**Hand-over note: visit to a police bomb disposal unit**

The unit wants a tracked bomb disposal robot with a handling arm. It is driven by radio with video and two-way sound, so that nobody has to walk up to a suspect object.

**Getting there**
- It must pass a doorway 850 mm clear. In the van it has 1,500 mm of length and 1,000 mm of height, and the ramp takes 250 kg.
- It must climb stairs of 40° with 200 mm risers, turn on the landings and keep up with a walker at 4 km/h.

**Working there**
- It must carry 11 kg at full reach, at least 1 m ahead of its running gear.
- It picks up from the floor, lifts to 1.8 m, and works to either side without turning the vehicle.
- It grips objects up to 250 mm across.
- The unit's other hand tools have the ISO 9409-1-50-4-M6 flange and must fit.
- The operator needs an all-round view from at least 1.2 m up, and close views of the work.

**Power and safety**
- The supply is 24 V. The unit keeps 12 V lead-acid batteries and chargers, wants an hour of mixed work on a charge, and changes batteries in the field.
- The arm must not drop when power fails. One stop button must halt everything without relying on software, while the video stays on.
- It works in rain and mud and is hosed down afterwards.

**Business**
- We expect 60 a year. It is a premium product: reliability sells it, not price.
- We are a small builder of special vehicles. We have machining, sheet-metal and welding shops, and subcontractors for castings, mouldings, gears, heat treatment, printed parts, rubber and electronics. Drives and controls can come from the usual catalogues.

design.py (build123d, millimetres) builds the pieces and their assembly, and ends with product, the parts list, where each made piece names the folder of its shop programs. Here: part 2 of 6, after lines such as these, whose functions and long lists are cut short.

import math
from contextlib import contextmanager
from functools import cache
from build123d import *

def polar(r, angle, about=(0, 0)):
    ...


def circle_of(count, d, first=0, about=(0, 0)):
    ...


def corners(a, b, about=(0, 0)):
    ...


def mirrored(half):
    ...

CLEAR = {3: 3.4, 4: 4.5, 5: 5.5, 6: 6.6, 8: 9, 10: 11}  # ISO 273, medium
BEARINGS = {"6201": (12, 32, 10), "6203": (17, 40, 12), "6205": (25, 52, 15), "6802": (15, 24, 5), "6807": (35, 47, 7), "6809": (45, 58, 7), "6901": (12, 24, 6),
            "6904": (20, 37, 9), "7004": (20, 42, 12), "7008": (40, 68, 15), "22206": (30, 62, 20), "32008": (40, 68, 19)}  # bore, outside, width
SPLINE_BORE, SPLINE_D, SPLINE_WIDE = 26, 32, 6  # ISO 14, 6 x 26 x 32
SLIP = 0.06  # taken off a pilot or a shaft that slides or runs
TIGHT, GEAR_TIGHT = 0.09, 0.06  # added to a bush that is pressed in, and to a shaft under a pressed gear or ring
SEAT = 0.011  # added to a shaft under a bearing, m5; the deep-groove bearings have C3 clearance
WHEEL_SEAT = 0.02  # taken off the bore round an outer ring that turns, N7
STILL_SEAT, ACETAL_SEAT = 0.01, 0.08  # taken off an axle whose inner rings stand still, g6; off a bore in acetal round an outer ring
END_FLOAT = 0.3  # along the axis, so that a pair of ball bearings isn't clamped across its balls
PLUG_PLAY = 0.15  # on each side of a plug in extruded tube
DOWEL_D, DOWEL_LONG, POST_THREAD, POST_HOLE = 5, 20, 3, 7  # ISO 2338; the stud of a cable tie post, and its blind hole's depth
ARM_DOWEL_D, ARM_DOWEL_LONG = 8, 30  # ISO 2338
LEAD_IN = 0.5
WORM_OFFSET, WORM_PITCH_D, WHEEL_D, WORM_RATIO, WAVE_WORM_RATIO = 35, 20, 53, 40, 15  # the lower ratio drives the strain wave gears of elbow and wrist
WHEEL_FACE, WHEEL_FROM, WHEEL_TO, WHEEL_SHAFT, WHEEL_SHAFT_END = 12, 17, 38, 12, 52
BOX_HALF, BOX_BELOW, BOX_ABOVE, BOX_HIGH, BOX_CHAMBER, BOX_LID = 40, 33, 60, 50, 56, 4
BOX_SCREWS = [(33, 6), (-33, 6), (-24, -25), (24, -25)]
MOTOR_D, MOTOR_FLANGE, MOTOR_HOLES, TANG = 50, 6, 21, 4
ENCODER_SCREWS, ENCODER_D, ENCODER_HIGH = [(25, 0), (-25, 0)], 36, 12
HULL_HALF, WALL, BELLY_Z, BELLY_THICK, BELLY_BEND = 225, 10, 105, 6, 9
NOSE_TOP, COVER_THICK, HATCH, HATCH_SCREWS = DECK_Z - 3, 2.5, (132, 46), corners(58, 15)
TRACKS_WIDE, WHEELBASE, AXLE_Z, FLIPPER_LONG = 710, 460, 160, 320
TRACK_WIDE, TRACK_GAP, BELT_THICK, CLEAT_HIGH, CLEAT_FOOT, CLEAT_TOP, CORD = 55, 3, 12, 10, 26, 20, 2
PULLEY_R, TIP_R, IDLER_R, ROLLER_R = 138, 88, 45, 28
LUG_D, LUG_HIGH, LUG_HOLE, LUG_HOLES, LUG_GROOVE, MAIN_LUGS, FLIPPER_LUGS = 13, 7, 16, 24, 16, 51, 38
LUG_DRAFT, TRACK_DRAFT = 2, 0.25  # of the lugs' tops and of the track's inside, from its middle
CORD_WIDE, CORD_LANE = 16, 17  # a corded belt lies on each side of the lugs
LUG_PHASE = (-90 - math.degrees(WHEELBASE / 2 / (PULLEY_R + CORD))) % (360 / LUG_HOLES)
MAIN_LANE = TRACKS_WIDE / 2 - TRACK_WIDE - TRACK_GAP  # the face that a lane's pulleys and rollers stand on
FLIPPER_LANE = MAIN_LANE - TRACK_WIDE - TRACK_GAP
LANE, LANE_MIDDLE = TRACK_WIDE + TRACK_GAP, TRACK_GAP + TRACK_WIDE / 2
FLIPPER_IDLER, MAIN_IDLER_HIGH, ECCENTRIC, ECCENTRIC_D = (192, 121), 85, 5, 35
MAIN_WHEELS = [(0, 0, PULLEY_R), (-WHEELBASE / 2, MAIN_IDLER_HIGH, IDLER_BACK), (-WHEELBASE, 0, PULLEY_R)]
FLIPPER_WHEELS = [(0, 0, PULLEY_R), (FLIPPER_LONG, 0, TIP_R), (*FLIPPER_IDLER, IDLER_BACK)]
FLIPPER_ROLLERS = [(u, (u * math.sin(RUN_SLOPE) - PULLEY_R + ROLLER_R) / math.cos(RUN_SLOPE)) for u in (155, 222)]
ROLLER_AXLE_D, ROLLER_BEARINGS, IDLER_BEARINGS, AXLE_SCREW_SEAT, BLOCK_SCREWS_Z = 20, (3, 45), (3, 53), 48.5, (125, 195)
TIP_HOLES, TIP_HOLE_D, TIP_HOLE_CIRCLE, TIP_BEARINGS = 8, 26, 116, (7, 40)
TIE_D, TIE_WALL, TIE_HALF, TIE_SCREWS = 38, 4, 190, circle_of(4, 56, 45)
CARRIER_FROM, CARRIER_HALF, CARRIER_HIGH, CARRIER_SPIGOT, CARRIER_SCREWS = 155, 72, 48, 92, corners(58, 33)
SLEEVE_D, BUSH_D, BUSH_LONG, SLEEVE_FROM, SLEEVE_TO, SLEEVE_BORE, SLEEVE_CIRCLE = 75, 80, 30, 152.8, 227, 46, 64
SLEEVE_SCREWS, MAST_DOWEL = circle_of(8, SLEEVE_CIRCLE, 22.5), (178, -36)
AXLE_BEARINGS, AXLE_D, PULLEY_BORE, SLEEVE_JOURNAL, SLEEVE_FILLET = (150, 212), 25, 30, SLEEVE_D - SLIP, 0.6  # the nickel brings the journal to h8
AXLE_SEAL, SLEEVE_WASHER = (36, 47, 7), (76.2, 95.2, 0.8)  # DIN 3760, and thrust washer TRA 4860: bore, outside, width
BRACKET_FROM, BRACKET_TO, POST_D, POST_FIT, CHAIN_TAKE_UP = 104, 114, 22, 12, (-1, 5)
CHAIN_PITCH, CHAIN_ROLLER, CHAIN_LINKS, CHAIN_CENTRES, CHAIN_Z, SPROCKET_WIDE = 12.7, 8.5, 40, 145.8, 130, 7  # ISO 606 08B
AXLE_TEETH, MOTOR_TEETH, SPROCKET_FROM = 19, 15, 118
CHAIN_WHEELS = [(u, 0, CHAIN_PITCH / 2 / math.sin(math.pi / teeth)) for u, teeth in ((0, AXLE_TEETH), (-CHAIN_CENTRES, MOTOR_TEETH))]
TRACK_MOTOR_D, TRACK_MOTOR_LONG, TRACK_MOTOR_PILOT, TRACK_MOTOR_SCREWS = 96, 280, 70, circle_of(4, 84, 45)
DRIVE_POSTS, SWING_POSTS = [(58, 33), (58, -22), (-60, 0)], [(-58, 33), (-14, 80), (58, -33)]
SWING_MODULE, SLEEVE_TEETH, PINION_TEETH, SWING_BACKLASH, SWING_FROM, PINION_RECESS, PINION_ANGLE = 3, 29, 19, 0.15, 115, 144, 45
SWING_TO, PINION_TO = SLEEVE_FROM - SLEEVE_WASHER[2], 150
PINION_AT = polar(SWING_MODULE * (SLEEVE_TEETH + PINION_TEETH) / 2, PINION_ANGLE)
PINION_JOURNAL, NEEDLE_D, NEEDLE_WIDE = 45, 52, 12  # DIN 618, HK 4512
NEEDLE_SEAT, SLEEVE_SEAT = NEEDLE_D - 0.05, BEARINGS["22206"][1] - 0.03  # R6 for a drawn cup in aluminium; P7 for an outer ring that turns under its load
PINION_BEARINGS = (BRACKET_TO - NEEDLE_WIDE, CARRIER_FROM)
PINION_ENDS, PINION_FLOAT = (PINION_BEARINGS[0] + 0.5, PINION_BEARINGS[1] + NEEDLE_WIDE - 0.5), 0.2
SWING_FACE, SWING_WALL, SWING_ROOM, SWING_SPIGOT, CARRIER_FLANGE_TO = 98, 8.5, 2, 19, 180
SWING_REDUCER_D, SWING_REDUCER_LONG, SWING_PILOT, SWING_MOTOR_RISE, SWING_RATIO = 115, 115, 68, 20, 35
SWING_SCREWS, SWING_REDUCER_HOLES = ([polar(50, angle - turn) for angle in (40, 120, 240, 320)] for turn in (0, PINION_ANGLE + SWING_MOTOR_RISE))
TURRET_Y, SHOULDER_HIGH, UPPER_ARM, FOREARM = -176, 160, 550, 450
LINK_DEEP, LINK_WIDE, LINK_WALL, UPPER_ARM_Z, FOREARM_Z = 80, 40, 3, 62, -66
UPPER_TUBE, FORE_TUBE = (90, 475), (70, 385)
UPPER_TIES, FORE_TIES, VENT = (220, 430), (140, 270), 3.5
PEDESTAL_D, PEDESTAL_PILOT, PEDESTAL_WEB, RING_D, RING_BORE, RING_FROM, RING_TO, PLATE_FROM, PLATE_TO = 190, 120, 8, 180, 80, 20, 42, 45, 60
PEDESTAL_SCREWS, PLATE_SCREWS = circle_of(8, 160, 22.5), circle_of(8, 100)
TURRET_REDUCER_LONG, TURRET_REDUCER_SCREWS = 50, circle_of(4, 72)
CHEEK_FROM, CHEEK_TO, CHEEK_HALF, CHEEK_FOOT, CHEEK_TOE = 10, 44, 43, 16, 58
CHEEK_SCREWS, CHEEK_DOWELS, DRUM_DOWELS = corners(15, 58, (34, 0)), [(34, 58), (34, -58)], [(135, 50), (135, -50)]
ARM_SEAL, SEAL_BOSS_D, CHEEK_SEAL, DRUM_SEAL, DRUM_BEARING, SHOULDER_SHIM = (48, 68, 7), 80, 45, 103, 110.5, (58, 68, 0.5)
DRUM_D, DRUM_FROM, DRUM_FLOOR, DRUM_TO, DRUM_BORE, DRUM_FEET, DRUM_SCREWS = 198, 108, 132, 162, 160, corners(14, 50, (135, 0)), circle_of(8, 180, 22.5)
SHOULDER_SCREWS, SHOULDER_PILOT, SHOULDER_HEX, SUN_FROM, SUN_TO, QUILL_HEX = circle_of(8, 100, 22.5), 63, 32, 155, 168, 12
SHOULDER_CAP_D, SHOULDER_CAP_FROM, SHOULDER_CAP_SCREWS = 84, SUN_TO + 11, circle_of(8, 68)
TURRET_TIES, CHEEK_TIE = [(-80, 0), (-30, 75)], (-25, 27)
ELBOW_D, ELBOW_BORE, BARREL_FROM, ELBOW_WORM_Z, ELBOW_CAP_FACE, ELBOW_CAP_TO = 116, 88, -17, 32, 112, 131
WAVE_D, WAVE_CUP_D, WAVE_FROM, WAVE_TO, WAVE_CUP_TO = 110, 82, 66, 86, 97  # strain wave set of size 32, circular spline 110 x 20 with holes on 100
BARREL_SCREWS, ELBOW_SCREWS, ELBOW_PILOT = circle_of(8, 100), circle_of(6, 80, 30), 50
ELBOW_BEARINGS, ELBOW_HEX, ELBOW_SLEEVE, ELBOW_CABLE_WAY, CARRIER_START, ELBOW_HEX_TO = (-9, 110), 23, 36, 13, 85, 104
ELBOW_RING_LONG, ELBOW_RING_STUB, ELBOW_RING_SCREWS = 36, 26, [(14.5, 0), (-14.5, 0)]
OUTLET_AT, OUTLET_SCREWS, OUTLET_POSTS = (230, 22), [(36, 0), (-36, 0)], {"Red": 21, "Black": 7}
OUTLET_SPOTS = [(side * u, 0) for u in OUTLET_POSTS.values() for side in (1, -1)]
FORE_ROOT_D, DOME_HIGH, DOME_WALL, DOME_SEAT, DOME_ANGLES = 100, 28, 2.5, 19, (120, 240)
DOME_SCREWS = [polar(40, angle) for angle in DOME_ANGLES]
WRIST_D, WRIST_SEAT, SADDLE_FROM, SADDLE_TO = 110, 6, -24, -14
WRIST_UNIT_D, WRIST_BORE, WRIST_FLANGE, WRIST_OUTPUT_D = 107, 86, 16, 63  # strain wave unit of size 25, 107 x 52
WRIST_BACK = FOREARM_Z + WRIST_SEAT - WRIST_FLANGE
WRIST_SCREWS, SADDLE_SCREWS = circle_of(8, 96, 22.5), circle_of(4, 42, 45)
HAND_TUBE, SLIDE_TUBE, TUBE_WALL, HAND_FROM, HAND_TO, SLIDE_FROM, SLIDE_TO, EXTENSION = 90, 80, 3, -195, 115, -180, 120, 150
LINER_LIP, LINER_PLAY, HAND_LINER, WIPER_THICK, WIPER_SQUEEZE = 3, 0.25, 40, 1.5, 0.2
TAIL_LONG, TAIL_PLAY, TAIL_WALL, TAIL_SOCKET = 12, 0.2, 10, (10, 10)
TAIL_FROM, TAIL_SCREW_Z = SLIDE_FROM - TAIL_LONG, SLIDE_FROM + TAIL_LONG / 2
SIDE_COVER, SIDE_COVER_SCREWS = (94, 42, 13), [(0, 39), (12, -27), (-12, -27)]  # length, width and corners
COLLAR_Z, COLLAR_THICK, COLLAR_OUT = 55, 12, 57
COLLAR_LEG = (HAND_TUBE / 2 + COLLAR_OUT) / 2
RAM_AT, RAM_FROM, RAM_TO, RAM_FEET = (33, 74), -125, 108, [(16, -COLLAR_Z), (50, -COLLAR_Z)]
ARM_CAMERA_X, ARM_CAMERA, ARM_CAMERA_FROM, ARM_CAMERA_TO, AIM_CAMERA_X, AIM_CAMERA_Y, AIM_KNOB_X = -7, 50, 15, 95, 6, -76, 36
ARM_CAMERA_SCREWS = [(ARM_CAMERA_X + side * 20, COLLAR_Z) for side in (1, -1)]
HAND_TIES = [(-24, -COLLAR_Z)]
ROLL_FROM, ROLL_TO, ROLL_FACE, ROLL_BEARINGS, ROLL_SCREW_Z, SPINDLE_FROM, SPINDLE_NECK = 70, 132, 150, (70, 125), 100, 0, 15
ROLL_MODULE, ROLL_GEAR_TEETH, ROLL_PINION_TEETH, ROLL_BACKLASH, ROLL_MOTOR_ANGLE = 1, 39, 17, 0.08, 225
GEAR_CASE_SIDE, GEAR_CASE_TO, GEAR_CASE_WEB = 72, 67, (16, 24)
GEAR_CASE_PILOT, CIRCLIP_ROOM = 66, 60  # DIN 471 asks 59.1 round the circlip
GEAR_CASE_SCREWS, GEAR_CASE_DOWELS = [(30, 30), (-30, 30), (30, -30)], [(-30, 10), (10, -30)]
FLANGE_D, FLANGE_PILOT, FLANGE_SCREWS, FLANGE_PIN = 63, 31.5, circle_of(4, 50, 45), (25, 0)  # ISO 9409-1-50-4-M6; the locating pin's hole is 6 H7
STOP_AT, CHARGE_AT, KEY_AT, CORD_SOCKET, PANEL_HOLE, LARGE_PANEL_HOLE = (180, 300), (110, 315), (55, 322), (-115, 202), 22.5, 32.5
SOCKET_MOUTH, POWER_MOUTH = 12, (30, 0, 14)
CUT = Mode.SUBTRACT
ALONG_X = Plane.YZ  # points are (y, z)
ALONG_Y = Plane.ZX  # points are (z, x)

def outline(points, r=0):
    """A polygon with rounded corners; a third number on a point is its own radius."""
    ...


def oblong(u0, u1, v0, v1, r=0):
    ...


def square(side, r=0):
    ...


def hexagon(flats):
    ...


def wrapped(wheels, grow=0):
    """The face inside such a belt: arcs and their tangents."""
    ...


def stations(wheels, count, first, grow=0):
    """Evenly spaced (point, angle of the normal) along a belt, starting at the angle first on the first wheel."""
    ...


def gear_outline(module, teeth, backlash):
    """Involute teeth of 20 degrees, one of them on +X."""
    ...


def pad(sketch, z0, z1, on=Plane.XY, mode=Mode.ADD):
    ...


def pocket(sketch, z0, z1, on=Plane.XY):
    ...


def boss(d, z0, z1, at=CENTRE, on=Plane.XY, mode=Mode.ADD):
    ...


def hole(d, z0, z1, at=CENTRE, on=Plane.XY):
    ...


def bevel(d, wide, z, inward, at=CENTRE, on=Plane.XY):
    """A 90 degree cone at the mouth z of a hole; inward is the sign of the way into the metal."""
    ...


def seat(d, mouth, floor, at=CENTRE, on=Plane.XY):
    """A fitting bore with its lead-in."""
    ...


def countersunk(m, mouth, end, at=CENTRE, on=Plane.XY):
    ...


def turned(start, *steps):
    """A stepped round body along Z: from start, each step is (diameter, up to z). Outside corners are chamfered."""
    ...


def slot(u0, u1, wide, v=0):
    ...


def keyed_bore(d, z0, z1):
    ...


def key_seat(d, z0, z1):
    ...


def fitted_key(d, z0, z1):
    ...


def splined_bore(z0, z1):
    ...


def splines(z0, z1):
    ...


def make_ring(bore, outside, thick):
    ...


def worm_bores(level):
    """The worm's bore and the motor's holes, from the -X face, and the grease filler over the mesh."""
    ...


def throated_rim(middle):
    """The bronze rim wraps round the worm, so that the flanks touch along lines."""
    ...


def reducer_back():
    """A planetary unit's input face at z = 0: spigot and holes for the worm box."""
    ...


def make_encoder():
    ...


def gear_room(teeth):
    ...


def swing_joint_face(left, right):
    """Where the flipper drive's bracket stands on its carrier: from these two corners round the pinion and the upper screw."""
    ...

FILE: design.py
def sleeve_features():
    inner, outer = AXLE_BEARINGS
    turned(SLEEVE_FROM - 2, (SLEEVE_JOURNAL, SLEEVE_TO))
    seat(52, SLEEVE_FROM - 8, inner + 15 + END_FLOAT)
    seat(52, SLEEVE_TO, outer)
    hole(SLEEVE_BORE, inner, outer)
    hole(DOWEL_D, SLEEVE_TO, SLEEVE_TO - DOWEL_LONG / 2, circle_of(4, SLEEVE_CIRCLE))
    hole(6, SLEEVE_TO, SLEEVE_TO - 17, SLEEVE_SCREWS)


@cache
def make_plain_sleeve():
    with BuildPart() as part:
        turned(SLEEVE_FROM - 8, (88, SLEEVE_FROM))
        sleeve_features()
    return part.part


@cache
def make_geared_sleeve():
    """A roller bearing inside its teeth takes nine tenths of their force, so that little of it reaches the bush."""
    _, outside, wide = BEARINGS["22206"]
    with BuildPart() as part:
        pad(gear_outline(SWING_MODULE, SLEEVE_TEETH, SWING_BACKLASH), SWING_FROM, SWING_TO)
        sleeve_features()
        seat(SLEEVE_SEAT, SWING_FROM, SWING_FROM + wide)
        hole(outside - 6, SWING_FROM, SLEEVE_FROM - 8)
        fillet([e for e in part.edges().filter_by(GeomType.CIRCLE).filter_by_position(Axis.Z, SWING_TO - 0.1, SWING_TO + 0.1) if e.radius < SLEEVE_D / 2], SLEEVE_FILLET)
    return part.part


def axle_features(face):
    """Only the outer bearing is tight on it. Both ends stand back, so that the end screws clamp rings, spacer and hubs."""
    start, end = face + 0.5, MAIN_LANE + LANE
    turned(start, (AXLE_D, AXLE_BEARINGS[1] - 1), (AXLE_D + SEAT, SLEEVE_TO), (33, SLEEVE_TO + 4), (AXLE_SEAL[0], FLIPPER_LANE), (PULLEY_BORE - 0.04, end - 0.5))
    key_seat(PULLEY_BORE, FLIPPER_LANE + 8, end - 8)
    hole(8, face, face + 21)
    hole(10, end, end - 25)


def make_axle_spacer():
    return make_ring(AXLE_D + 0.2, 32, AXLE_BEARINGS[1] - AXLE_BEARINGS[0] - BEARINGS["6205"][2])


@cache
def make_idle_axle():
    with BuildPart() as part:
        axle_features(AXLE_BEARINGS[0])
    return part.part


@cache
def make_drive_axle():
    with BuildPart() as part:
        axle_features(SPROCKET_FROM)
        key_seat(AXLE_D, SPROCKET_FROM + 2, SPROCKET_FROM + 30)
    return part.part


@cache
def make_axle_washer():
    with BuildPart() as part:
        turned(0, (32, 6))
        countersunk(8, 6, 0)
    return part.part


@cache
def make_wheel_stub():
    """Clamps the pulleys; a quick-release wheel latches in its groove."""
    with BuildPart() as part:
        turned(0, (46, 5), (24, 14), (20, 18), (24, 25))
        hole(CLEAR[10], 0, 12)
        hole(17, 12, 25)
    return part.part


def sprocket_teeth(teeth, r):
    gap = CHAIN_ROLLER / 2 + 0.25
    boss(2 * r + 5, CHAIN_Z - SPROCKET_WIDE / 2, CHAIN_Z + SPROCKET_WIDE / 2)
    with BuildSketch() as gaps:
        with PolarLocations(0, teeth):
            add(wrapped([(r, 0, gap), (r + 6, 0, gap + 2.4)]))
    pocket(gaps.sketch, CHAIN_Z - SPROCKET_WIDE / 2, CHAIN_Z + SPROCKET_WIDE / 2)


@cache
def make_axle_sprocket():
    with BuildPart() as part:
        sprocket_teeth(AXLE_TEETH, CHAIN_WHEELS[0][2])
        turned(SPROCKET_FROM, (46, AXLE_BEARINGS[0] - 2), (33.6, AXLE_BEARINGS[0]))
        keyed_bore(AXLE_D, AXLE_BEARINGS[0], SPROCKET_FROM)
    return part.part


@cache
def make_motor_sprocket():
    with BuildPart() as part:
        sprocket_teeth(MOTOR_TEETH, CHAIN_WHEELS[1][2])
        turned(BRACKET_TO - 2, (40, CHAIN_Z + 8))
        keyed_bore(20, BRACKET_TO - 2, CHAIN_Z + 8)
        hole(5, -20, 0, [(0, SPROCKET_FROM)], ALONG_X)
    return part.part


def chain_rollers():
    return stations(CHAIN_WHEELS, CHAIN_LINKS, -LUG_PHASE)


@cache
def make_chain():
    """The side plates are drawn as two bands"""
    with BuildPart() as part:
        for side in (1, -1):
            pad(wrapped(CHAIN_WHEELS, 5.5), CHAIN_Z + side * 4, CHAIN_Z + side * 7.5)
        pocket(wrapped(CHAIN_WHEELS, -5.5), CHAIN_Z - 8, CHAIN_Z + 8)
        boss(CHAIN_ROLLER, CHAIN_Z - 4, CHAIN_Z + 4, [at for at, _ in chain_rollers()])
    return part.part


@cache
def make_drive_bracket():
    """It slides on its three screws to tension the chain."""
    slack, tight = CHAIN_TAKE_UP
    with BuildPart() as part:
        pad(oblong(-CHAIN_CENTRES - CARRIER_HIGH, CARRIER_HALF + tight, -CARRIER_HIGH, CARRIER_HIGH, 14), BRACKET_FROM, BRACKET_TO)
        for u, v in DRIVE_POSTS:
            pad(slot(u + slack - POST_D / 2, u + tight + 8, POST_D, v), BRACKET_TO, CARRIER_FROM)
            pocket(slot(u + slack - 10.5, u + tight + 10.5, 21, v), BRACKET_FROM, BRACKET_FROM + 2)  # for the washer
            pocket(slot(u + slack - CLEAR[10] / 2, u + tight + CLEAR[10] / 2, CLEAR[10], v), BRACKET_FROM, CARRIER_FROM)
        seat(TRACK_MOTOR_PILOT, BRACKET_FROM, BRACKET_TO, [(-CHAIN_CENTRES, 0)])
        hole(CLEAR[6], BRACKET_FROM, BRACKET_TO, [(u - CHAIN_CENTRES, v) for u, v in TRACK_MOTOR_SCREWS])
        hole(44, BRACKET_FROM, BRACKET_TO)
    return part.part


@cache
def make_track_motor():
    back = BRACKET_FROM - TRACK_MOTOR_LONG
    with BuildPart() as part:
        turned(back, (60, back + 15), (84, back + 50), (TRACK_MOTOR_D, 15), (88, 22), (TRACK_MOTOR_D, BRACKET_FROM), (TRACK_MOTOR_PILOT - SLIP, BRACKET_FROM + 4))
        hole(25.1, 59.5, BRACKET_TO)
        hole(6, BRACKET_FROM, BRACKET_FROM - 14, TRACK_MOTOR_SCREWS)
    return part.part


@cache
def make_track_motor_shaft():
    with BuildPart() as part:
        turned(60, (25, BRACKET_TO - 2), (20, CHAIN_Z + 8))
        fitted_key(20, BRACKET_TO, CHAIN_Z + 6)
    return part.part


@cache
def make_swing_bracket():
    """A gear case: its floor holds the inner bearings of both gears, and its wall stands on the carrier, where three fitted screws locate it."""
    left, top, right = [(u, v, POST_D / 2 + 2) for u, v in SWING_POSTS]
    turn = Plane(Pos(*PINION_AT) * Rot(0, 0, PINION_ANGLE))
    sleeve, pinion = gear_room(SLEEVE_TEETH), gear_room(PINION_TEETH)
    with BuildPart() as part:
        pad(swing_joint_face(*[(*spot, POST_D / 2 + 1) for spot in SWING_POSTS[::2]]), BRACKET_TO, CARRIER_FROM)
        pocket(wrapped([(0, 0, sleeve), (*PINION_AT, pinion)]), BRACKET_TO, CARRIER_FROM)
        pocket(oblong(0.5 - sleeve, sleeve - 0.5, -2 * sleeve, 0), BRACKET_TO, CARRIER_FROM)
        pocket(wrapped([(*spot, 10) for spot in SWING_SCREWS[1:3]]), BRACKET_TO, CARRIER_FROM, turn)
        pad(wrapped([left, (0, 0, CARRIER_HIGH - 4), right, (*PINION_AT, 58), top]), SWING_FACE, BRACKET_TO)
        turned(BRACKET_TO - 1, (BEARINGS["22206"][0] - STILL_SEAT, SWING_FROM + SWING_SPIGOT))
        hole(POST_FIT, SWING_FACE, CARRIER_FROM, SWING_POSTS)
        hole(19, SWING_FACE, BRACKET_FROM, SWING_POSTS)
        seat(SWING_PILOT, SWING_FACE, PINION_BEARINGS[0], [PINION_AT])
        seat(NEEDLE_SEAT, BRACKET_TO, SWING_FACE, [PINION_AT])
        hole(CLEAR[8], SWING_FACE, BRACKET_TO, SWING_SCREWS, turn)
    return part.part


@cache
def make_swing_pinion():
    """Runs between two needle bearings and floats on the reducer's splines, which pass it torque only."""
    (start, end), root = PINION_ENDS, SWING_MODULE * (PINION_TEETH - 3)
    with BuildPart() as part:
        pad(gear_outline(SWING_MODULE, PINION_TEETH, SWING_BACKLASH), SWING_FROM, PINION_TO)
        turned(start, (PINION_JOURNAL, end))
        fillet([e for e in part.edges().filter_by(GeomType.CIRCLE).filter_by_position(Axis.Z, SWING_FROM - 0.1, PINION_TO + 0.1) if e.radius < root / 2], SLEEVE_FILLET)
        splined_bore(start, end)
        hole(34, PINION_RECESS - PINION_FLOAT, end)
    return part.part


@cache
def make_flipper_reducer():
    face = -SWING_REDUCER_LONG
    with BuildPart() as part:
        turned(face - 3.5, (SWING_PILOT - SLIP, face), (SWING_REDUCER_D, -14), (90, 0))
        reducer_back()
        hole(40.1, face - 4, -11.5)
        hole(8, face, face + 20, SWING_REDUCER_HOLES)
    return part.part


@cache
def make_flipper_reducer_output():
    shoulder, end = (SWING_FACE - SWING_REDUCER_LONG - z for z in (PINION_ENDS[0], PINION_RECESS))
    with BuildPart() as part:
        turned(end, (SPLINE_BORE - 2 * SLIP, shoulder), (40, -12))
        hole(16.4, -20.5, 0)
        splines(end + 1, shoulder)
        hole(8, end, end + 19)
    return part.part


# ---------------------------------------------------------------- Flippers, wheels and tracks
def tensioner_screw(idler):
    return idler[0] + ECCENTRIC, idler[1]


@cache
def make_flipper_plate():
    half, tip = (FLIPPER_LANE - SLEEVE_TO) / 2, [(FLIPPER_LONG, 0)]
    with BuildPart() as part:
        pad(wrapped([(0, 0, 52), *[(u, v, 15) for u, v in FLIPPER_ROLLERS], (FLIPPER_LONG, 0, 42), (*FLIPPER_IDLER, 22)]), -half, half)
        hole(AXLE_SEAL[1], -half, half)
        hole(DOWEL_D, -half, half, circle_of(4, SLEEVE_CIRCLE, PINION_ANGLE))
        hole(CLEAR[6], -half, half, SLEEVE_SCREWS)
        hole(24, -half, half, tip)
        hole(8, -half, half, [(FLIPPER_LONG + u, v) for u, v in TIE_SCREWS])
        hole(10, -half, half, [*FLIPPER_ROLLERS, tensioner_screw(FLIPPER_IDLER)])
        hole(64, -half, half, [(95, 0), (182, 30)])
        hole(44, -half, half, [(258, 0)])
    return part.part


@cache
def make_tie_bar():
    with BuildPart() as part:
        boss(TIE_D, -TIE_HALF, TIE_HALF)
        hole(TIE_D - 2 * TIE_WALL, -TIE_HALF, TIE_HALF)
        hole(3, 0, -TIE_D, on=ALONG_X)  # vent for welding
    return part.part


@cache
def make_tip_axle():
    """Welded into the tie bar and bolted to the flipper plate, it carries the swing across the robot."""
    shoulder, end = FLIPPER_LANE + TIP_BEARINGS[0], FLIPPER_LANE + TIP_BEARINGS[1] + 11.5
    with BuildPart() as part:
        turned(TIE_HALF - 12, (TIE_D - 2 * TIE_WALL - 0.4, TIE_HALF), (42, SLEEVE_TO - 8), (72, SLEEVE_TO), (24 - SLIP, shoulder), (17 - STILL_SEAT, end))
        hole(CLEAR[8], SLEEVE_TO - 8, SLEEVE_TO, TIE_SCREWS)
        hole(8, end, end - 18)
        hole(22, TIE_HALF - 12, SLEEVE_TO - 14)
    return part.part


def grooved(r, start=TRACK_GAP):
    """A rim across one lane, with the groove that the track's lugs run in."""
    turned(start, (2 * r, LANE_MIDDLE - LUG_GROOVE / 2), (2 * (r - LUG_HIGH - 1), LANE_MIDDLE + LUG_GROOVE / 2), (2 * r, LANE))


def dish(outer, hub, z0, z1):
    with BuildSketch() as ring:
        Circle(outer / 2)
        Circle(hub / 2, mode=CUT)
    pocket(ring.sketch, z0, z1)


@cache
def make_tip_wheel():
    with BuildPart() as part:
        grooved(TIP_R)
        dish(2 * TIP_R - 26, 56, TRACK_GAP, LANE - 14)
        dish(2 * TIP_R - 26, 56, LANE - 6, LANE)
        seat(40 - WHEEL_SEAT, TRACK_GAP, TIP_BEARINGS[0] + 12)
        seat(40 - WHEEL_SEAT, LANE, TIP_BEARINGS[1] - END_FLOAT)
        hole(34, 0, LANE)
        hole(TIP_HOLE_D, 0, LANE, circle_of(TIP_HOLES, TIP_HOLE_CIRCLE, 22.5))
    return part.part


def make_tip_spacer():
    return make_ring(17.2, 23, TIP_BEARINGS[1] - TIP_BEARINGS[0] - BEARINGS["6203"][2])


@cache
def make_hub_cap():
    with BuildPart() as part:
        turned(0, (23, 2), (38, 8))
        countersunk(8, 8, 0)
    return part.part


@cache
def make_pulley():
    """The track's round lugs drive and guide in the holes of the rim."""
    rim, web, hub = 6, 6, 50
    with BuildPart() as part:
        turned(0, (hub, TRACK_GAP), (2 * PULLEY_R, LANE))
        dish(2 * (PULLEY_R - rim), hub, TRACK_GAP, LANE - 8 - web)
        dish(2 * (PULLEY_R - rim), hub, LANE - 8, LANE)
        hole(62, 0, LANE, circle_of(6, 164, 30))
        keyed_bore(PULLEY_BORE, 0, LANE)
        for k in range(LUG_HOLES):
            hole(LUG_HOLE, PULLEY_R - rim - 2, PULLEY_R, [(0, LANE_MIDDLE)], ALONG_X.rotated((0, 0, 360 * k / LUG_HOLES)))
    return part.part


def wheel_seats(number, at, z0, z1):
    """A seat from each end of an acetal wheel; the land between the outer rings locates it."""
    _, outside, wide = BEARINGS[number]
    seat(outside - ACETAL_SEAT, z0, at[0] + wide)
    seat(outside - ACETAL_SEAT, z1, at[1])
    hole(outside - 5, z0, z1)


@cache
def make_idler():
    with BuildPart() as part:
        turned(0.5, (2 * IDLER_R + 12, TRACK_GAP - 0.5), (2 * IDLER_R, LANE + 0.5), (2 * IDLER_R + 12, LANE + 3))
        wheel_seats("6807", IDLER_BEARINGS, 0.5, LANE + 3)
    return part.part


def make_idler_spacer():
    return make_ring(ECCENTRIC_D - GEAR_TIGHT, 38.5, IDLER_BEARINGS[0])


@cache
def make_eccentric():
    """The idler's axle. A pin spanner turns it about its screw to tension the track, and the screw clamps it."""
    top = LANE + 7
    with BuildPart() as part:
        turned(0, (ECCENTRIC_D - STILL_SEAT, IDLER_BEARINGS[1] + 7 + END_FLOAT), (38.5, LANE + 4), (52, top))
        hole(CLEAR[10], 0, top, [(ECCENTRIC, 0)])
        hole(17, AXLE_SCREW_SEAT, top, [(ECCENTRIC, 0)])
        hole(4.5, top - 6, top, [(-7, 11), (-7, -11)])
    return part.part


@cache
def make_roller():
    with BuildPart() as part:
        grooved(ROLLER_R, 1)
        wheel_seats("6904", ROLLER_BEARINGS, 1, LANE)
    return part.part


def make_roller_spacer():
    return make_ring(ROLLER_AXLE_D - GEAR_TIGHT, 25, ROLLER_BEARINGS[0])


@cache
def make_roller_axle():
    """Clamped on its end face, so that its screw isn't bent when one roller takes half the robot."""
    with BuildPart() as part:
        turned(0, (ROLLER_AXLE_D - STILL_SEAT, ROLLER_BEARINGS[1] + 9 + END_FLOAT), (25, LANE - 2.5), (35.5, LANE))
        countersunk(10, LANE, 0)
    return part.part


@cache
def make_roller_block():
    """Carries the main track's idler and road roller across the flipper's lane."""
    low, high, belly = ROLLER_R - PULLEY_R, MAIN_IDLER_HIGH + 20, BELLY_Z - AXLE_Z
    with BuildPart() as part:
        pad(outline([(belly, HULL_HALF), (55, HULL_HALF), (high - 35, MAIN_LANE - 22, 10), (high, MAIN_LANE - 22), (high, MAIN_LANE), (low - 14, MAIN_LANE), (low - 14, MAIN_LANE - 22), (low + 10, MAIN_LANE - 22, 10)], 2), -16, 16, ALONG_X)
        hole(8, HULL_HALF, HULL_HALF + 20, [(0, z - AXLE_Z) for z in BLOCK_SCREWS_Z])
        hole(10, MAIN_LANE, MAIN_LANE - 17, [(0, low), tensioner_screw((0, MAIN_IDLER_HIGH))])
    return part.part


def track_features(wheels, count, first):
    """The rubber about z = 0, with cleats outside and round lugs inside. It is cured onto two endless corded belts, which carry the pull."""
    foot, top = BELT_THICK - CORD - 2, BELT_THICK + CLEAT_HIGH - CORD
    spots = [Pos(*at) * Rot(0, 0, angle) for at, angle in stations(wheels, count, first, CORD)]
    cleat = outline([(foot, -CLEAT_FOOT / 2), (top, -CLEAT_TOP / 2), (top, CLEAT_TOP / 2), (foot, CLEAT_FOOT / 2)])
    outside, inside = wrapped(wheels, BELT_THICK), wrapped(wheels)
    with BuildSketch() as belt:
        add(outside)
        with Locations(*spots):
            add(cleat)
        add(inside, mode=CUT)
    pad(belt.sketch, -TRACK_WIDE / 2, TRACK_WIDE / 2)
    for side in (1, -1):
        pocket(wrapped(wheels, 2 * CORD), side * CORD_LANE - CORD_WIDE / 2, side * CORD_LANE + CORD_WIDE / 2)
        extrude(inside, TRACK_WIDE, dir=(0, 0, side), taper=-TRACK_DRAFT, mode=CUT)
    with Locations(*[spot * Pos(-(LUG_HIGH + CORD) / 2, 0) * Rot(0, 90, 0) for spot in spots]):
        Cone(LUG_D / 2 - 1.5, LUG_D / 2 + 0.5, LUG_HIGH + CORD)
    slope = LUG_D * math.tan(math.radians(LUG_DRAFT))
    roof = Plane.XZ * outline([(0, 0), (slope, LUG_D), (-1, LUG_D), (-1, -LUG_D), (slope, -LUG_D)])
    extrude([(spot * Pos(0.2 - LUG_HIGH - CORD, 0) * roof).face() for spot in spots], LUG_D / 2, both=True, mode=CUT)


@cache
def make_main_track():
    with BuildPart() as part:
        track_features(MAIN_WHEELS, MAIN_LUGS, LUG_PHASE)
    return part.part


@cache
def make_flipper_track():
    with BuildPart() as part:
        track_features(FLIPPER_WHEELS, FLIPPER_LUGS, 180 + LUG_PHASE)
    return part.part


@cache
def make_cord_belt(*wheels):
    """Its cords lie on the lugs' pitch line. A pair stretches by 0.1 % under the drive's peak pull of 1070 N."""
    with BuildPart() as part:
        pad(wrapped(list(wheels), 2 * CORD), -CORD_WIDE / 2, CORD_WIDE / 2)
        pocket(wrapped(list(wheels)), -CORD_WIDE / 2, CORD_WIDE / 2)
    return part.part


# ---------------------------------------------------------------- Turret
@cache
def make_pedestal():
    with BuildPart() as part:
        turned(-5, (PEDESTAL_PILOT, 0), (PEDESTAL_D, RING_FROM + 4))
        hole(100, -5, PEDESTAL_WEB)
        hole(140, RING_FROM - 2, RING_FROM)
        seat(RING_D + SLIP, RING_FROM + 4, RING_FROM)
        seat(50, PEDESTAL_WEB, RING_FROM)
        hole(CLEAR[8], 0, RING_FROM, PEDESTAL_SCREWS)
        countersunk(6, RING_FROM - 2, PEDESTAL_WEB, TURRET_REDUCER_SCREWS)
    return part.part


@cache
def make_slewing_ring_outer():
    with BuildPart() as part:
        turned(RING_FROM, (RING_D, RING_TO))
        hole(132.2, RING_FROM, RING_TO)
        hole(CLEAR[8], RING_FROM, RING_TO, PEDESTAL_SCREWS)
        hole(14, RING_TO - 9, RING_TO, PEDESTAL_SCREWS)
    return part.part


@cache
def make_slewing_ring_inner():
    with BuildPart() as part:
        boss(132, RING_FROM, RING_TO)
        hole(RING_BORE, RING_FROM, RING_TO)
        hole(8, RING_FROM, RING_TO, PLATE_SCREWS)
    return part.part


@cache
def make_turret_reducer():
    face = -TURRET_REDUCER_LONG
    with BuildPart() as part:
        turned(face - 4, (50 - SLIP, face), (90, 0))
        reducer_back()
        hole(38.1, face - 4, -11.5)
        hole(6, face, face + 16, TURRET_REDUCER_SCREWS)
    return part.part


@cache
def make_turret_reducer_output():
    shoulder, end = (PEDESTAL_WEB - TURRET_REDUCER_LONG - z for z in (RING_FROM, PLATE_TO - 5))
    with BuildPart() as part:
        turned(end, (SPLINE_BORE, shoulder), (38, -12))
        hole(16.4, -20.5, 0)
        splines(end + 1, shoulder)
    return part.part


@cache
def make_turret_hub():
    with BuildPart() as part:
        turned(RING_FROM, (48, RING_TO - 4), (RING_BORE - SLIP, RING_TO), (116, PLATE_FROM), (48, PLATE_TO - 5))
        splined_bore(RING_FROM, PLATE_TO)
        hole(CLEAR[8], RING_TO, PLATE_FROM, PLATE_SCREWS)
    return part.part


@cache
def make_turret_plate():
    with BuildPart() as part:
        pad(wrapped([(0, 0, 92), (DRUM_TO - 14, -62, 14), (DRUM_TO - 14, 62, 14)]), PLATE_FROM, PLATE_TO)
        seat(48 + SLIP, PLATE_FROM, PLATE_TO - 4)
        countersunk(8, PLATE_TO, PLATE_FROM, PLATE_SCREWS)
        hole(8, PLATE_FROM, PLATE_TO, CHEEK_SCREWS)
        hole(ARM_DOWEL_D, PLATE_FROM, PLATE_TO, CHEEK_DOWELS + DRUM_DOWELS)
        hole(CLEAR[10], PLATE_FROM, PLATE_TO, DRUM_FEET)
        hole(POST_THREAD, PLATE_TO, PLATE_TO - POST_HOLE, TURRET_TIES)
    return part.part


# ---------------------------------------------------------------- Shoulder
@cache
def make_shoulder_housing():
    foot = PLATE_TO - SHOULDER_HIGH
    with BuildPart() as part:
        pad(wrapped([(0, 0, DRUM_D / 2), (-62, foot + 6, 6), (62, foot + 6, 6)]), DRUM_FROM, DRUM_TO)
        seat(DRUM_BORE, DRUM_TO, DRUM_FLOOR)
        boss(SEAL_BOSS_D, DRUM_SEAL, DRUM_FROM)
        seat(68, DRUM_SEAL, DRUM_BEARING + 19)
        hole(60, DRUM_FROM, DRUM_FLOOR)
        hole(6, DRUM_TO, DRUM_TO - 16, DRUM_SCREWS)
        hole(10, foot, foot + 22, DRUM_FEET, ALONG_Y)
        hole(ARM_DOWEL_D, foot, foot + 17, DRUM_DOWELS, ALONG_Y)
    return part.part


@cache
def make_shoulder_cover():
    with BuildPart() as part:
        turned(SUN_TO, (DRUM_D, SUN_TO + 4), (164, SUN_TO + 8), (SHOULDER_CAP_D + 2, SHOULDER_CAP_FROM))
        hole(152, SUN_TO, SUN_TO + 4)
        hole(CLEAR[6], SUN_TO, SUN_TO + 4, DRUM_SCREWS)
        hole(4, SUN_TO, SHOULDER_CAP_FROM, SHOULDER_CAP_SCREWS)
        hole(54, SUN_TO, SHOULDER_CAP_FROM)  # for greasing the reducer
    return part.part


@cache
def make_shoulder_cap():
    with BuildPart() as part:
        boss(SHOULDER_CAP_D, 0, COVER_THICK)
        hole(CLEAR[4], 0, COVER_THICK, SHOULDER_CAP_SCREWS)
    return part.part


@cache
def make_shoulder_cheek():
    foot = PLATE_TO - SHOULDER_HIGH
    with BuildPart() as part:
        pad(outline(mirrored([(70, foot, 1), (70, foot + CHEEK_FOOT, 3), (CHEEK_HALF, foot + CHEEK_FOOT, 6), (CHEEK_HALF, CHEEK_HALF, 40)])), CHEEK_FROM, CHEEK_TO)
        boss(BOX_CHAMBER - SLIP, CHEEK_FROM - 3, CHEEK_FROM)
        pad(outline(mirrored([(70, foot, 1), (70, foot + CHEEK_FOOT, 3)])), CHEEK_TO, CHEEK_TOE)
        boss(SEAL_BOSS_D, CHEEK_TO, CHEEK_SEAL + ARM_SEAL[2])
        seat(68, CHEEK_SEAL + ARM_SEAL[2], CHEEK_TO - 19 - SHOULDER_SHIM[2])
        hole(58, CHEEK_TO, CHEEK_TO - 21)
        hole(26, CHEEK_FROM - 3, CHEEK_TO)
        hole(4, CHEEK_FROM, CHEEK_FROM + 10, BOX_SCREWS)
        hole(POST_THREAD, CHEEK_HALF, CHEEK_HALF - POST_HOLE, [CHEEK_TIE], ALONG_X)
        hole(CLEAR[8], foot, foot + CHEEK_FOOT, CHEEK_SCREWS, ALONG_Y)
        hole(ARM_DOWEL_D, foot, foot + CHEEK_FOOT, CHEEK_DOWELS, ALONG_Y)
    return part.part


@cache
def make_shoulder_shaft():
    """Its hexagon slides into the hexagon bore of the reducer's output."""
    with BuildPart() as part:
        turned(CHEEK_TO - 19, (40 + SEAT, CHEEK_TO), (48, UPPER_ARM_Z - 8), (116, UPPER_ARM_Z), (SHOULDER_PILOT - SLIP, UPPER_ARM_Z + 6), (48, DRUM_BEARING), (40 + SEAT, DRUM_FLOOR + 1))
        pad(hexagon(SHOULDER_HEX - SLIP / 2), DRUM_FLOOR + 1, SUN_FROM - 1)
        hole(24, CHEEK_TO - 19, SUN_FROM)
        hole(CLEAR[8], UPPER_ARM_Z - 8, UPPER_ARM_Z, SHOULDER_SCREWS)
    return part.part


@cache
def make_shoulder_quill():
    """Takes the worm wheel's torque through the hollow shoulder shaft to the sun wheel."""
    with BuildPart() as part:
        turned(CHEEK_FROM - SUN_FROM, (20, WHEEL_FROM), (WHEEL_SHAFT + SEAT, WHEEL_SHAFT_END))
        pad(hexagon(QUILL_HEX - SLIP / 2), CHEEK_FROM - SUN_TO, CHEEK_FROM - SUN_FROM)
        key_seat(WHEEL_SHAFT, WHEEL_FROM + 2, WHEEL_FROM + 18)
    return part.part


@cache
def make_shoulder_reducer():
    with BuildPart() as part:
        turned(DRUM_FLOOR + 1, (DRUM_BORE - SLIP, DRUM_TO), (DRUM_D - 2, SUN_TO), (152 - SLIP, SUN_TO + 3))
        hole(90.1, DRUM_FLOOR, SUN_FROM - 0.5)
        hole(30.1, DRUM_FLOOR, SUN_TO + 0.5)
        hole(CLEAR[6], DRUM_TO, SUN_TO, DRUM_SCREWS)
    return part.part


@cache
def make_hex_hub(d, flats, z0, z1):
    with BuildPart() as part:
        boss(d, z0, z1)
        pocket(hexagon(flats), z0, z1)
    return part.part

# ---------------------------------------------------------------- Links
def box_tube(wide, high, wall, z0, z1, on=Plane.XY):
    pad(oblong(-wide / 2, wide / 2, -high / 2, high / 2, wall), z0, z1, on)
    pocket(oblong(wall - wide / 2, wide / 2 - wall, wall - high / 2, high / 2 - wall), z0, z1, on)


def lug(d, reach):
    """A link's round end, from z = 0, with a neck to the tube's end at x = reach and a tongue that enters the tube."""
    s, half, inside = math.copysign(1, reach), LINK_DEEP / 2, LINK_DEEP / 2 - LINK_WALL - 0.2
    neck = oblong(0, reach, -half, half)
    with BuildSketch() as head:
        Circle(d / 2)
        add(neck)
        fillet([v for v in head.vertices() if abs(abs(v.Y) - half) < 0.01 and abs(v.X - reach) > 1], 20)
    pad(head.sketch, 0, LINK_WIDE)
    tongue = [(-2, inside), (0, inside), (0, inside - 9, 7), (16, inside - 9, 7), (16, inside), (24, inside, 2)]
    pad(outline([(reach + s * u, side * v, *r) for side in (1, -1) for u, v, *r in tongue[::side]]), LINK_WALL + 0.2, LINK_WIDE - LINK_WALL - 0.2)


@cache
def make_upper_arm_root():
    with BuildPart() as part:
        lug(120, UPPER_TUBE[0])
        seat(SHOULDER_PILOT, 0, LINK_WIDE)
        hole(8, 0, 23, SHOULDER_SCREWS)
    return part.part


@cache
def make_upper_arm_tube():
    with BuildPart() as part:
        box_tube(LINK_DEEP, LINK_WIDE, LINK_WALL, *UPPER_TUBE, ALONG_X)
        for u, side in zip(UPPER_TIES, (-1, 1)):
            hole(POST_THREAD, 0, side * LINK_WIDE, [(u, 0)])
        hole(VENT, 0, LINK_DEEP, [(0, UPPER_TIES[0])], ALONG_Y)  # vent and drain
    return part.part


@cache
def make_elbow_head():
    with BuildPart() as part:
        lug(ELBOW_D, UPPER_TUBE[1] - UPPER_ARM)
        seat(ELBOW_BORE, LINK_WIDE, 0)
        seat(WAVE_D + SLIP, 0, WAVE_TO - UPPER_ARM_Z)
        hole(CLEAR[5], 0, LINK_WIDE, BARREL_SCREWS)
    return part.part


@cache
def make_forearm_root():
    with BuildPart() as part:
        lug(FORE_ROOT_D, FORE_TUBE[0])
        seat(ELBOW_PILOT, LINK_WIDE, 0)
        bevel(ELBOW_PILOT, ELBOW_PILOT + 4, 0, 1)
        hole(CLEAR[8], 0, LINK_WIDE, ELBOW_SCREWS)
        hole(14, 0, 3, ELBOW_SCREWS)
        hole(4, 0, 10, DOME_SCREWS)
    return part.part


def dome(inset):
    r, high = FORE_ROOT_D / 2 - inset, DOME_HIGH - inset
    revolve(Plane.XZ * outline([(0, 0), (r, 0), (r, high, 12 - inset), (0, high)]), Axis.Z)


@cache
def make_elbow_dome():
    """Covers the forearm's screws and the cable where it leaves the hollow shaft."""
    with BuildPart() as hollow:
        dome(DOME_WALL)
        for angle in DOME_ANGLES:
            pocket(Rot(0, 0, angle) * slot(33.5, 60, 13), 0, DOME_HIGH)
    with BuildPart() as part:
        dome(0)
        add(hollow.part, mode=CUT)
        pocket(oblong(-8, 8, -10, 20, 7), 35, FORE_ROOT_D, ALONG_X)
        hole(CLEAR[4], 0, DOME_SEAT, DOME_SCREWS)
        hole(8, DOME_SEAT, DOME_HIGH, DOME_SCREWS)
    return part.part


@cache
def make_forearm_tube():
    with BuildPart() as part:
        box_tube(LINK_DEEP, LINK_WIDE, LINK_WALL, *FORE_TUBE, ALONG_X)
        hole(POST_THREAD, 0, -LINK_WIDE, [(FORE_TIES[0], 0)])
        hole(3, 0, -LINK_WIDE, moved(OUTLET_SCREWS, OUTLET_AT))
        hole(POST_THREAD, 0, -LINK_DEEP, [(0, FORE_TIES[1])], ALONG_Y)
        hole(VENT, 0, LINK_DEEP, [(0, FORE_TIES[0])], ALONG_Y)  # vent and drain
    return part.part


@cache
def make_wrist_head():
    with BuildPart() as part:
        lug(WRIST_D, FORE_TUBE[1] - FOREARM)
        pocket(oblong(-WRIST_D / 2, WRIST_D, -WRIST_D, WRIST_D), 0, WRIST_SEAT)
        seat(WRIST_BORE, WRIST_SEAT, LINK_WIDE)
        hole(5, WRIST_SEAT, WRIST_SEAT + 19, WRIST_SCREWS)
    return part.part


# ---------------------------------------------------------------- Elbow and wrist
@cache
def make_elbow_barrel():
    """Its pilot clamps the circular spline on an unbroken ring, which closes the grease chamber; the motor's pocket stops short of it."""
    ledge, roof, shoulder = ELBOW_WORM_Z - MOTOR_D / 2 - 1, ELBOW_WORM_Z + MOTOR_D / 2 + 1, UPPER_ARM_Z - END_FLOAT
    with BuildPart() as part:
        boss(ELBOW_D, BARREL_FROM, shoulder)
        chamfer(part.edges().sort_by(Axis.Z)[0], 2)
        boss(WAVE_D, shoulder, WAVE_FROM)
        chamfer(part.edges().sort_by(Axis.Z)[-1], LEAD_IN)
        pad(outline([(-BOX_HALF, 0), polar(ELBOW_D / 2, 45), (24, BOX_ABOVE, 12), (-BOX_HALF, BOX_ABOVE)]), ledge, roof)
        pocket(oblong(WORM_OFFSET - MOTOR_D / 2 - 4, 80, ledge, roof, 7), -BOX_HALF, -ELBOW_D, ALONG_X)
        seat(68, BARREL_FROM, ELBOW_BEARINGS[0] + 15)
        hole(BOX_CHAMBER, BARREL_FROM, WAVE_FROM)
        hole(ELBOW_BORE, UPPER_ARM_Z, WAVE_FROM)
        hole(5, WAVE_FROM, WAVE_FROM - 17.5, BARREL_SCREWS)
        worm_bores(ELBOW_WORM_Z)
    return part.part


@cache
def make_elbow_wheel():
    with BuildPart() as part:
        turned(ELBOW_WORM_Z - 10, (45, ELBOW_WORM_Z + 10))
        throated_rim(ELBOW_WORM_Z)
        keyed_bore(ELBOW_SLEEVE, ELBOW_WORM_Z + 10, ELBOW_WORM_Z - 10)
    return part.part


@cache
def make_elbow_reducer():
    """The circular spline."""
    with BuildPart() as part:
        turned(WAVE_FROM, (WAVE_D, WAVE_TO))
        hole(WAVE_CUP_D + 0.2, WAVE_FROM, WAVE_TO)
        hole(CLEAR[5], WAVE_FROM, WAVE_TO, BARREL_SCREWS)
    return part.part


@cache
def make_elbow_reducer_output():
    """The flexspline with its hub, which lies between the shaft's shoulder and the inner ring of its far bearing."""
    end = ELBOW_BEARINGS[1]
    with BuildPart() as part:
        boss(WAVE_CUP_D, WAVE_FROM, WAVE_CUP_TO)
        hole(WAVE_CUP_D - 2, WAVE_FROM, WAVE_CUP_TO - 1)
        turned(CARRIER_START, (52, ELBOW_HEX_TO), (34, end - 2), (26, end))
        pocket(hexagon(ELBOW_HEX), CARRIER_START, ELBOW_HEX_TO + 1)
        hole(20 + SLIP, CARRIER_START, end)
    return part.part


@cache
def make_elbow_reducer_input():
    """The wave generator on its hollow shaft."""
    with BuildPart() as part:
        turned(ELBOW_WORM_Z - 10, (ELBOW_SLEEVE - SLIP, ELBOW_WORM_Z + 10), (40, WAVE_FROM + 1), (WAVE_CUP_D - 2.1, WAVE_FROM + 14))
        fitted_key(ELBOW_SLEEVE, ELBOW_WORM_Z - 8, ELBOW_WORM_Z + 8)
        hole(29, 0, CARRIER_START)
    return part.part


@cache
def make_elbow_shaft():
    """Hollow for the slip ring's leads, which turn with it; its hexagon slides into the reducer's output."""
    face, (left, right) = FOREARM_Z + LINK_WIDE, ELBOW_BEARINGS
    with BuildPart() as part:
        turned(face - 4, (ELBOW_PILOT - SLIP, face), (96, face + 8), (48, left), (40 + SEAT, left + 15), (28, CARRIER_START))
        pad(hexagon(ELBOW_HEX - SLIP / 2), CARRIER_START, ELBOW_HEX_TO)
        turned(ELBOW_HEX_TO - 1, (20, right + 10), (18.5, right + 12), (20, ELBOW_CAP_TO - 2))
        seat(ELBOW_CABLE_WAY, ELBOW_CAP_TO - 2, face - 4)
        bevel(ELBOW_CABLE_WAY, ELBOW_CABLE_WAY + 6, face - 4, 1)
        hole(8, face, face + 8, ELBOW_SCREWS)
    return part.part


@cache
def make_elbow_cap():
    face = UPPER_ARM_Z + LINK_WIDE
    with BuildPart() as part:
        turned(face - 3, (ELBOW_BORE - SLIP, face), (ELBOW_D, ELBOW_CAP_FACE), (62, ELBOW_CAP_TO))
        seat(42, ELBOW_CAP_TO, ELBOW_BEARINGS[1])
        hole(36, face - 3, ELBOW_CAP_TO)
        hole(76, face - 3, ELBOW_BEARINGS[1] - 5)
        hole(CLEAR[5], face, ELBOW_CAP_FACE, BARREL_SCREWS)
        hole(3, ELBOW_CAP_TO, ELBOW_CAP_TO - 8, ENCODER_SCREWS)
    return part.part


@cache
def make_lock_nut():
    with BuildPart() as part:
        turned(0, (32, 6))
        hole(20, 0, 6)
        with PolarLocations(16, 4):
            Box(4, 4, 14, mode=CUT)
    return part.part


@cache
def make_hollow_encoder():
    with BuildPart() as part:
        add(make_encoder())
        hole(22, 0, 2.5)
        hole(16, 0, ENCODER_HIGH)
        hole(3, ENCODER_HIGH, ENCODER_HIGH - 7, ELBOW_RING_SCREWS)
    return part.part


@cache
def make_elbow_slip_ring():
    """Takes all circuits of forearm and hand across the elbow's 270 degrees, so that no cable is twisted."""
    with BuildPart() as part:
        turned(0, (ENCODER_D, 3), (22, ELBOW_RING_LONG))
        hole(ELBOW_CABLE_WAY + 0.1, 0, 15.5)
        hole(CLEAR[3], 0, 3, ELBOW_RING_SCREWS)
    return part.part


@cache
def make_elbow_slip_ring_rotor():
    with BuildPart() as part:
        turned(-ELBOW_RING_STUB, (ELBOW_CABLE_WAY - SLIP, 15))
    return part.part


@cache
def make_outlet_block():
    with BuildPart() as part:
        pad(oblong(-41, 41, -8, 8, 3), 0, 4)
        pad(oblong(-31, 31, -8, 8, 1), 4, 10)
        hole(CLEAR[3], 0, 4, OUTLET_SCREWS)
        hole(4, 1.5, 10, OUTLET_SPOTS)
    return part.part


@cache
def make_binding_post():
    with BuildPart() as part:
        turned(3, (4, 10), (11, 13), (5, 15), (11, 25))
        hole(4, 17, 25)
    return part.part


@cache
def make_wrist_reducer():
    end = WRIST_BACK - FOREARM_Z - LINK_WIDE
    with BuildPart() as part:
        turned(end, (WRIST_BORE - SLIP, -WRIST_FLANGE), (WRIST_UNIT_D, 0))
        reducer_back()
        hole(WRIST_OUTPUT_D + 0.1, end, -11.5)
        hole(CLEAR[5], -WRIST_FLANGE, 0, WRIST_SCREWS)
        hole(9.5, -5.5, 0, WRIST_SCREWS)
    return part.part


@cache
def make_wrist_reducer_output():
    face = WRIST_BACK - SADDLE_FROM
    with BuildPart() as part:
        turned(face - 4, (20 - SLIP, face), (WRIST_OUTPUT_D, -12))
        hole(16.4, -20.5, 0)
        hole(8, face, face + 14, SADDLE_SCREWS)
    return part.part


@cache
def make_tie_post():
    with BuildPart() as part:
        boss(POST_THREAD, -4, 0)
        pad(hexagon(10), 0, 3)
        turned(2, (6, 17), (9, 20))
    return part.part


# ---------------------------------------------------------------- Hand
FROM_ABOVE = Plane.XZ  # points are (x, z), and offsets run along -Y


@cache
def make_saddle():
    with BuildPart() as part:
        pad(oblong(-COLLAR_Z - 10, COLLAR_Z + 10, -COLLAR_OUT - 4, COLLAR_OUT + 4, 10), SADDLE_FROM, SADDLE_TO)
        hole(20, SADDLE_FROM, SADDLE_TO)
        countersunk(8, SADDLE_TO, SADDLE_FROM, SADDLE_SCREWS)
        countersunk(5, SADDLE_FROM, SADDLE_TO, corners(COLLAR_Z, COLLAR_LEG))
    return part.part


@cache
def make_hand_tube():
    with BuildPart() as part:
        box_tube(HAND_TUBE, HAND_TUBE, TUBE_WALL, HAND_FROM, HAND_TO)
        hole(10.5, -HAND_TUBE, HAND_TUBE, [(0, TAIL_SCREW_Z)], FROM_ABOVE)  # for the tail's screws, and as drains
        hole(20, 0, HAND_TUBE, on=ALONG_X)  # for greasing the slide
        hole(3, 0, HAND_TUBE, SIDE_COVER_SCREWS, ALONG_X)
    return part.part


@cache
def make_side_cover():
    long, wide, corner = SIDE_COVER
    with BuildPart() as part:
        pad(oblong(-wide / 2, wide / 2, -long / 2, long / 2), 0, COVER_THICK)
        chamfer(part.edges().filter_by(Axis.Z), corner)
        hole(CLEAR[3], 0, COVER_THICK, SIDE_COVER_SCREWS)
    return part.part


def collar_features():
    a, b = HAND_TUBE / 2, COLLAR_OUT
    pad(outline([(-a, -b), (b, -b, 6), (b, b, 6), (-a, b), (-a, a + 0.2), (a, a + 0.2, 2), (a, -a - 0.2, 2), (-a, -a - 0.2)]), -COLLAR_THICK / 2, COLLAR_THICK / 2)
    hole(5, -a, 13.5 - a, [(COLLAR_LEG, 0), (-COLLAR_LEG, 0)], ALONG_X)


@cache
def make_front_collar():
    with BuildPart() as part:
        collar_features()
        hole(4, -COLLAR_OUT, 0, [(x, 0) for x, _ in ARM_CAMERA_SCREWS], FROM_ABOVE)
        hole(6, COLLAR_OUT, 0, [(AIM_KNOB_X, 0)], FROM_ABOVE)
    return part.part


@cache
def make_rear_collar():
    with BuildPart() as part:
        collar_features()
        hole(4, -COLLAR_OUT, 13 - COLLAR_OUT, [(x, 0) for x, _ in RAM_FEET], FROM_ABOVE)
        hole(POST_THREAD, -COLLAR_OUT, POST_HOLE - COLLAR_OUT, [(x, 0) for x, _ in HAND_TIES], FROM_ABOVE)
        hole(POST_THREAD, COLLAR_OUT, COLLAR_OUT - POST_HOLE, on=ALONG_X)
    return part.part


@cache
def make_liner(outer, inner, long):
    """The guide between two square tubes, bonded into the mouth of the outer one at z = 0."""
    with BuildPart() as part:
        pad(square(outer - 2 * TUBE_WALL - 0.4, 0.5), -long, 0)
        pad(square(outer, TUBE_WALL), 0, LINER_LIP)
        pocket(square(inner + 2 * LINER_PLAY, TUBE_WALL), -long, LINER_LIP)
    return part.part


def make_hand_liner():
    return make_liner(HAND_TUBE, SLIDE_TUBE, HAND_LINER)


@cache
def make_wiper(outer, inner):
    """Bonded to a liner's lip, it hugs the inner tube and keeps out rain and grit; drawn free."""
    with BuildPart() as part:
        pad(square(outer, TUBE_WALL), LINER_LIP, LINER_LIP + WIPER_THICK)
        pocket(square(inner - 2 * WIPER_SQUEEZE, TUBE_WALL - WIPER_SQUEEZE), LINER_LIP, LINER_LIP + WIPER_THICK)
    return part.part


def make_hand_wiper():
    return make_wiper(HAND_TUBE, SLIDE_TUBE)


def side_screws(m, half, z, sunk, planes=(ALONG_X,)):
    """Countersinks in the opposite walls of a square tube, or the tapped holes of the plug inside it."""
    for on in planes:
        for side in (1, -1):
            if sunk:
                countersunk(m, side * half, side * (half - 6), [(0, z)], on)
            else:
                hole(m, side * half, side * (half - 10), [(0, z)], on)


@cache
def make_slide_tube():
    half = SLIDE_TUBE / 2
    with BuildPart() as part:
        box_tube(SLIDE_TUBE, SLIDE_TUBE, TUBE_WALL, SLIDE_FROM, SLIDE_TO)
        for side in (1, -1):
            countersunk(4, side * half, 0, [(24, ROLL_SCREW_Z), (-24, ROLL_SCREW_Z)], ALONG_X)
        side_screws(4, half, TAIL_SCREW_Z, True, [FROM_ABOVE])
    return part.part


@cache
def make_slide_tail():
    """Closes the slide and runs in the hand tube. Fully out, it is still 160 behind the liner's mouth, and 11 kg ask 420 N of the ram at a friction of 0.3."""
    plug = SLIDE_TUBE / 2 - TUBE_WALL - PLUG_PLAY
    with BuildPart() as part:
        pad(square(HAND_TUBE - 2 * (TUBE_WALL + TAIL_PLAY), 4), TAIL_FROM, SLIDE_FROM)
        pad(square(2 * plug, 2), SLIDE_FROM, SLIDE_FROM + TAIL_LONG)
        pocket(square(58, 8), TAIL_FROM + TAIL_WALL, SLIDE_FROM + TAIL_LONG)
        hole(PANEL_HOLE, TAIL_FROM, SLIDE_FROM, [TAIL_SOCKET])
        side_screws(4, plug, TAIL_SCREW_Z, False, [FROM_ABOVE])
    return part.part


@cache
def make_panel_socket(nose):
    with BuildPart() as part:
        turned(-18, (22, 0), (28, 3), (nose, SOCKET_MOUTH))
    return part.part


@cache
def make_roll_housing():
    a, plug, (x, y) = HAND_TUBE / 2, SLIDE_TUBE / 2 - TUBE_WALL - PLUG_PLAY, RAM_AT
    with BuildPart() as part:
        pad(square(2 * plug, 2), GEAR_CASE_TO, SLIDE_TO)
        pad(outline([(-a, -a), (a, -a), (a, y + 12, 11), (x - 12, y + 12, 11), (x - 12, a, 8), (-a, a)], 5), SLIDE_TO, ROLL_TO)
        seat(GEAR_CASE_PILOT, GEAR_CASE_TO, ROLL_FROM)
        seat(58, ROLL_FROM, ROLL_BEARINGS[0] + 7)
        hole(5, GEAR_CASE_TO, GEAR_CASE_TO + 15, GEAR_CASE_SCREWS)
        seat(58, ROLL_TO, ROLL_BEARINGS[1])
        hole(54, ROLL_FROM, ROLL_TO)
        hole(9.5, SLIDE_TO, ROLL_TO, [RAM_AT])  # the ram's shoulder screw floats in it, so that the rod takes no side load
        for side in (1, -1):
            hole(4, side * plug, side * (plug - 12), [(24, ROLL_SCREW_Z), (-24, ROLL_SCREW_Z)], ALONG_X)
    return part.part


@cache
def make_roll_spindle():
    with BuildPart() as part:
        turned(SPINDLE_FROM, (22 + GEAR_TIGHT, SPINDLE_NECK), (28, GEAR_CASE_WEB[1] + 1), (40, ROLL_FROM - 5), (45, ROLL_FROM - 1.85), (42.5, ROLL_FROM), (45, ROLL_TO), (49, ROLL_TO + 2), (FLANGE_D, ROLL_FACE))
        seat(FLANGE_PILOT, ROLL_FACE, ROLL_FACE - 8)
        hole(30, GEAR_CASE_WEB[1] + 5, ROLL_FACE)
        hole(10, SPINDLE_FROM, ROLL_FACE)
        key_seat(22, SPINDLE_FROM + 1, SPINDLE_FROM + 13)
        hole(6, ROLL_FACE, ROLL_FACE - 12.5, FLANGE_SCREWS)
        hole(6, ROLL_FACE, ROLL_FACE - 8, [FLANGE_PIN])
    return part.part


@cache
def make_spur_gear(teeth, bore):
    with BuildPart() as part:
        pad(gear_outline(ROLL_MODULE, teeth, ROLL_BACKLASH), SPINDLE_FROM, SPINDLE_NECK)
        keyed_bore(bore, SPINDLE_NECK, SPINDLE_FROM)
    return part.part


def make_roll_gear():
    return make_spur_gear(ROLL_GEAR_TEETH, 22)


def make_roll_pinion():
    return make_spur_gear(ROLL_PINION_TEETH, 8)
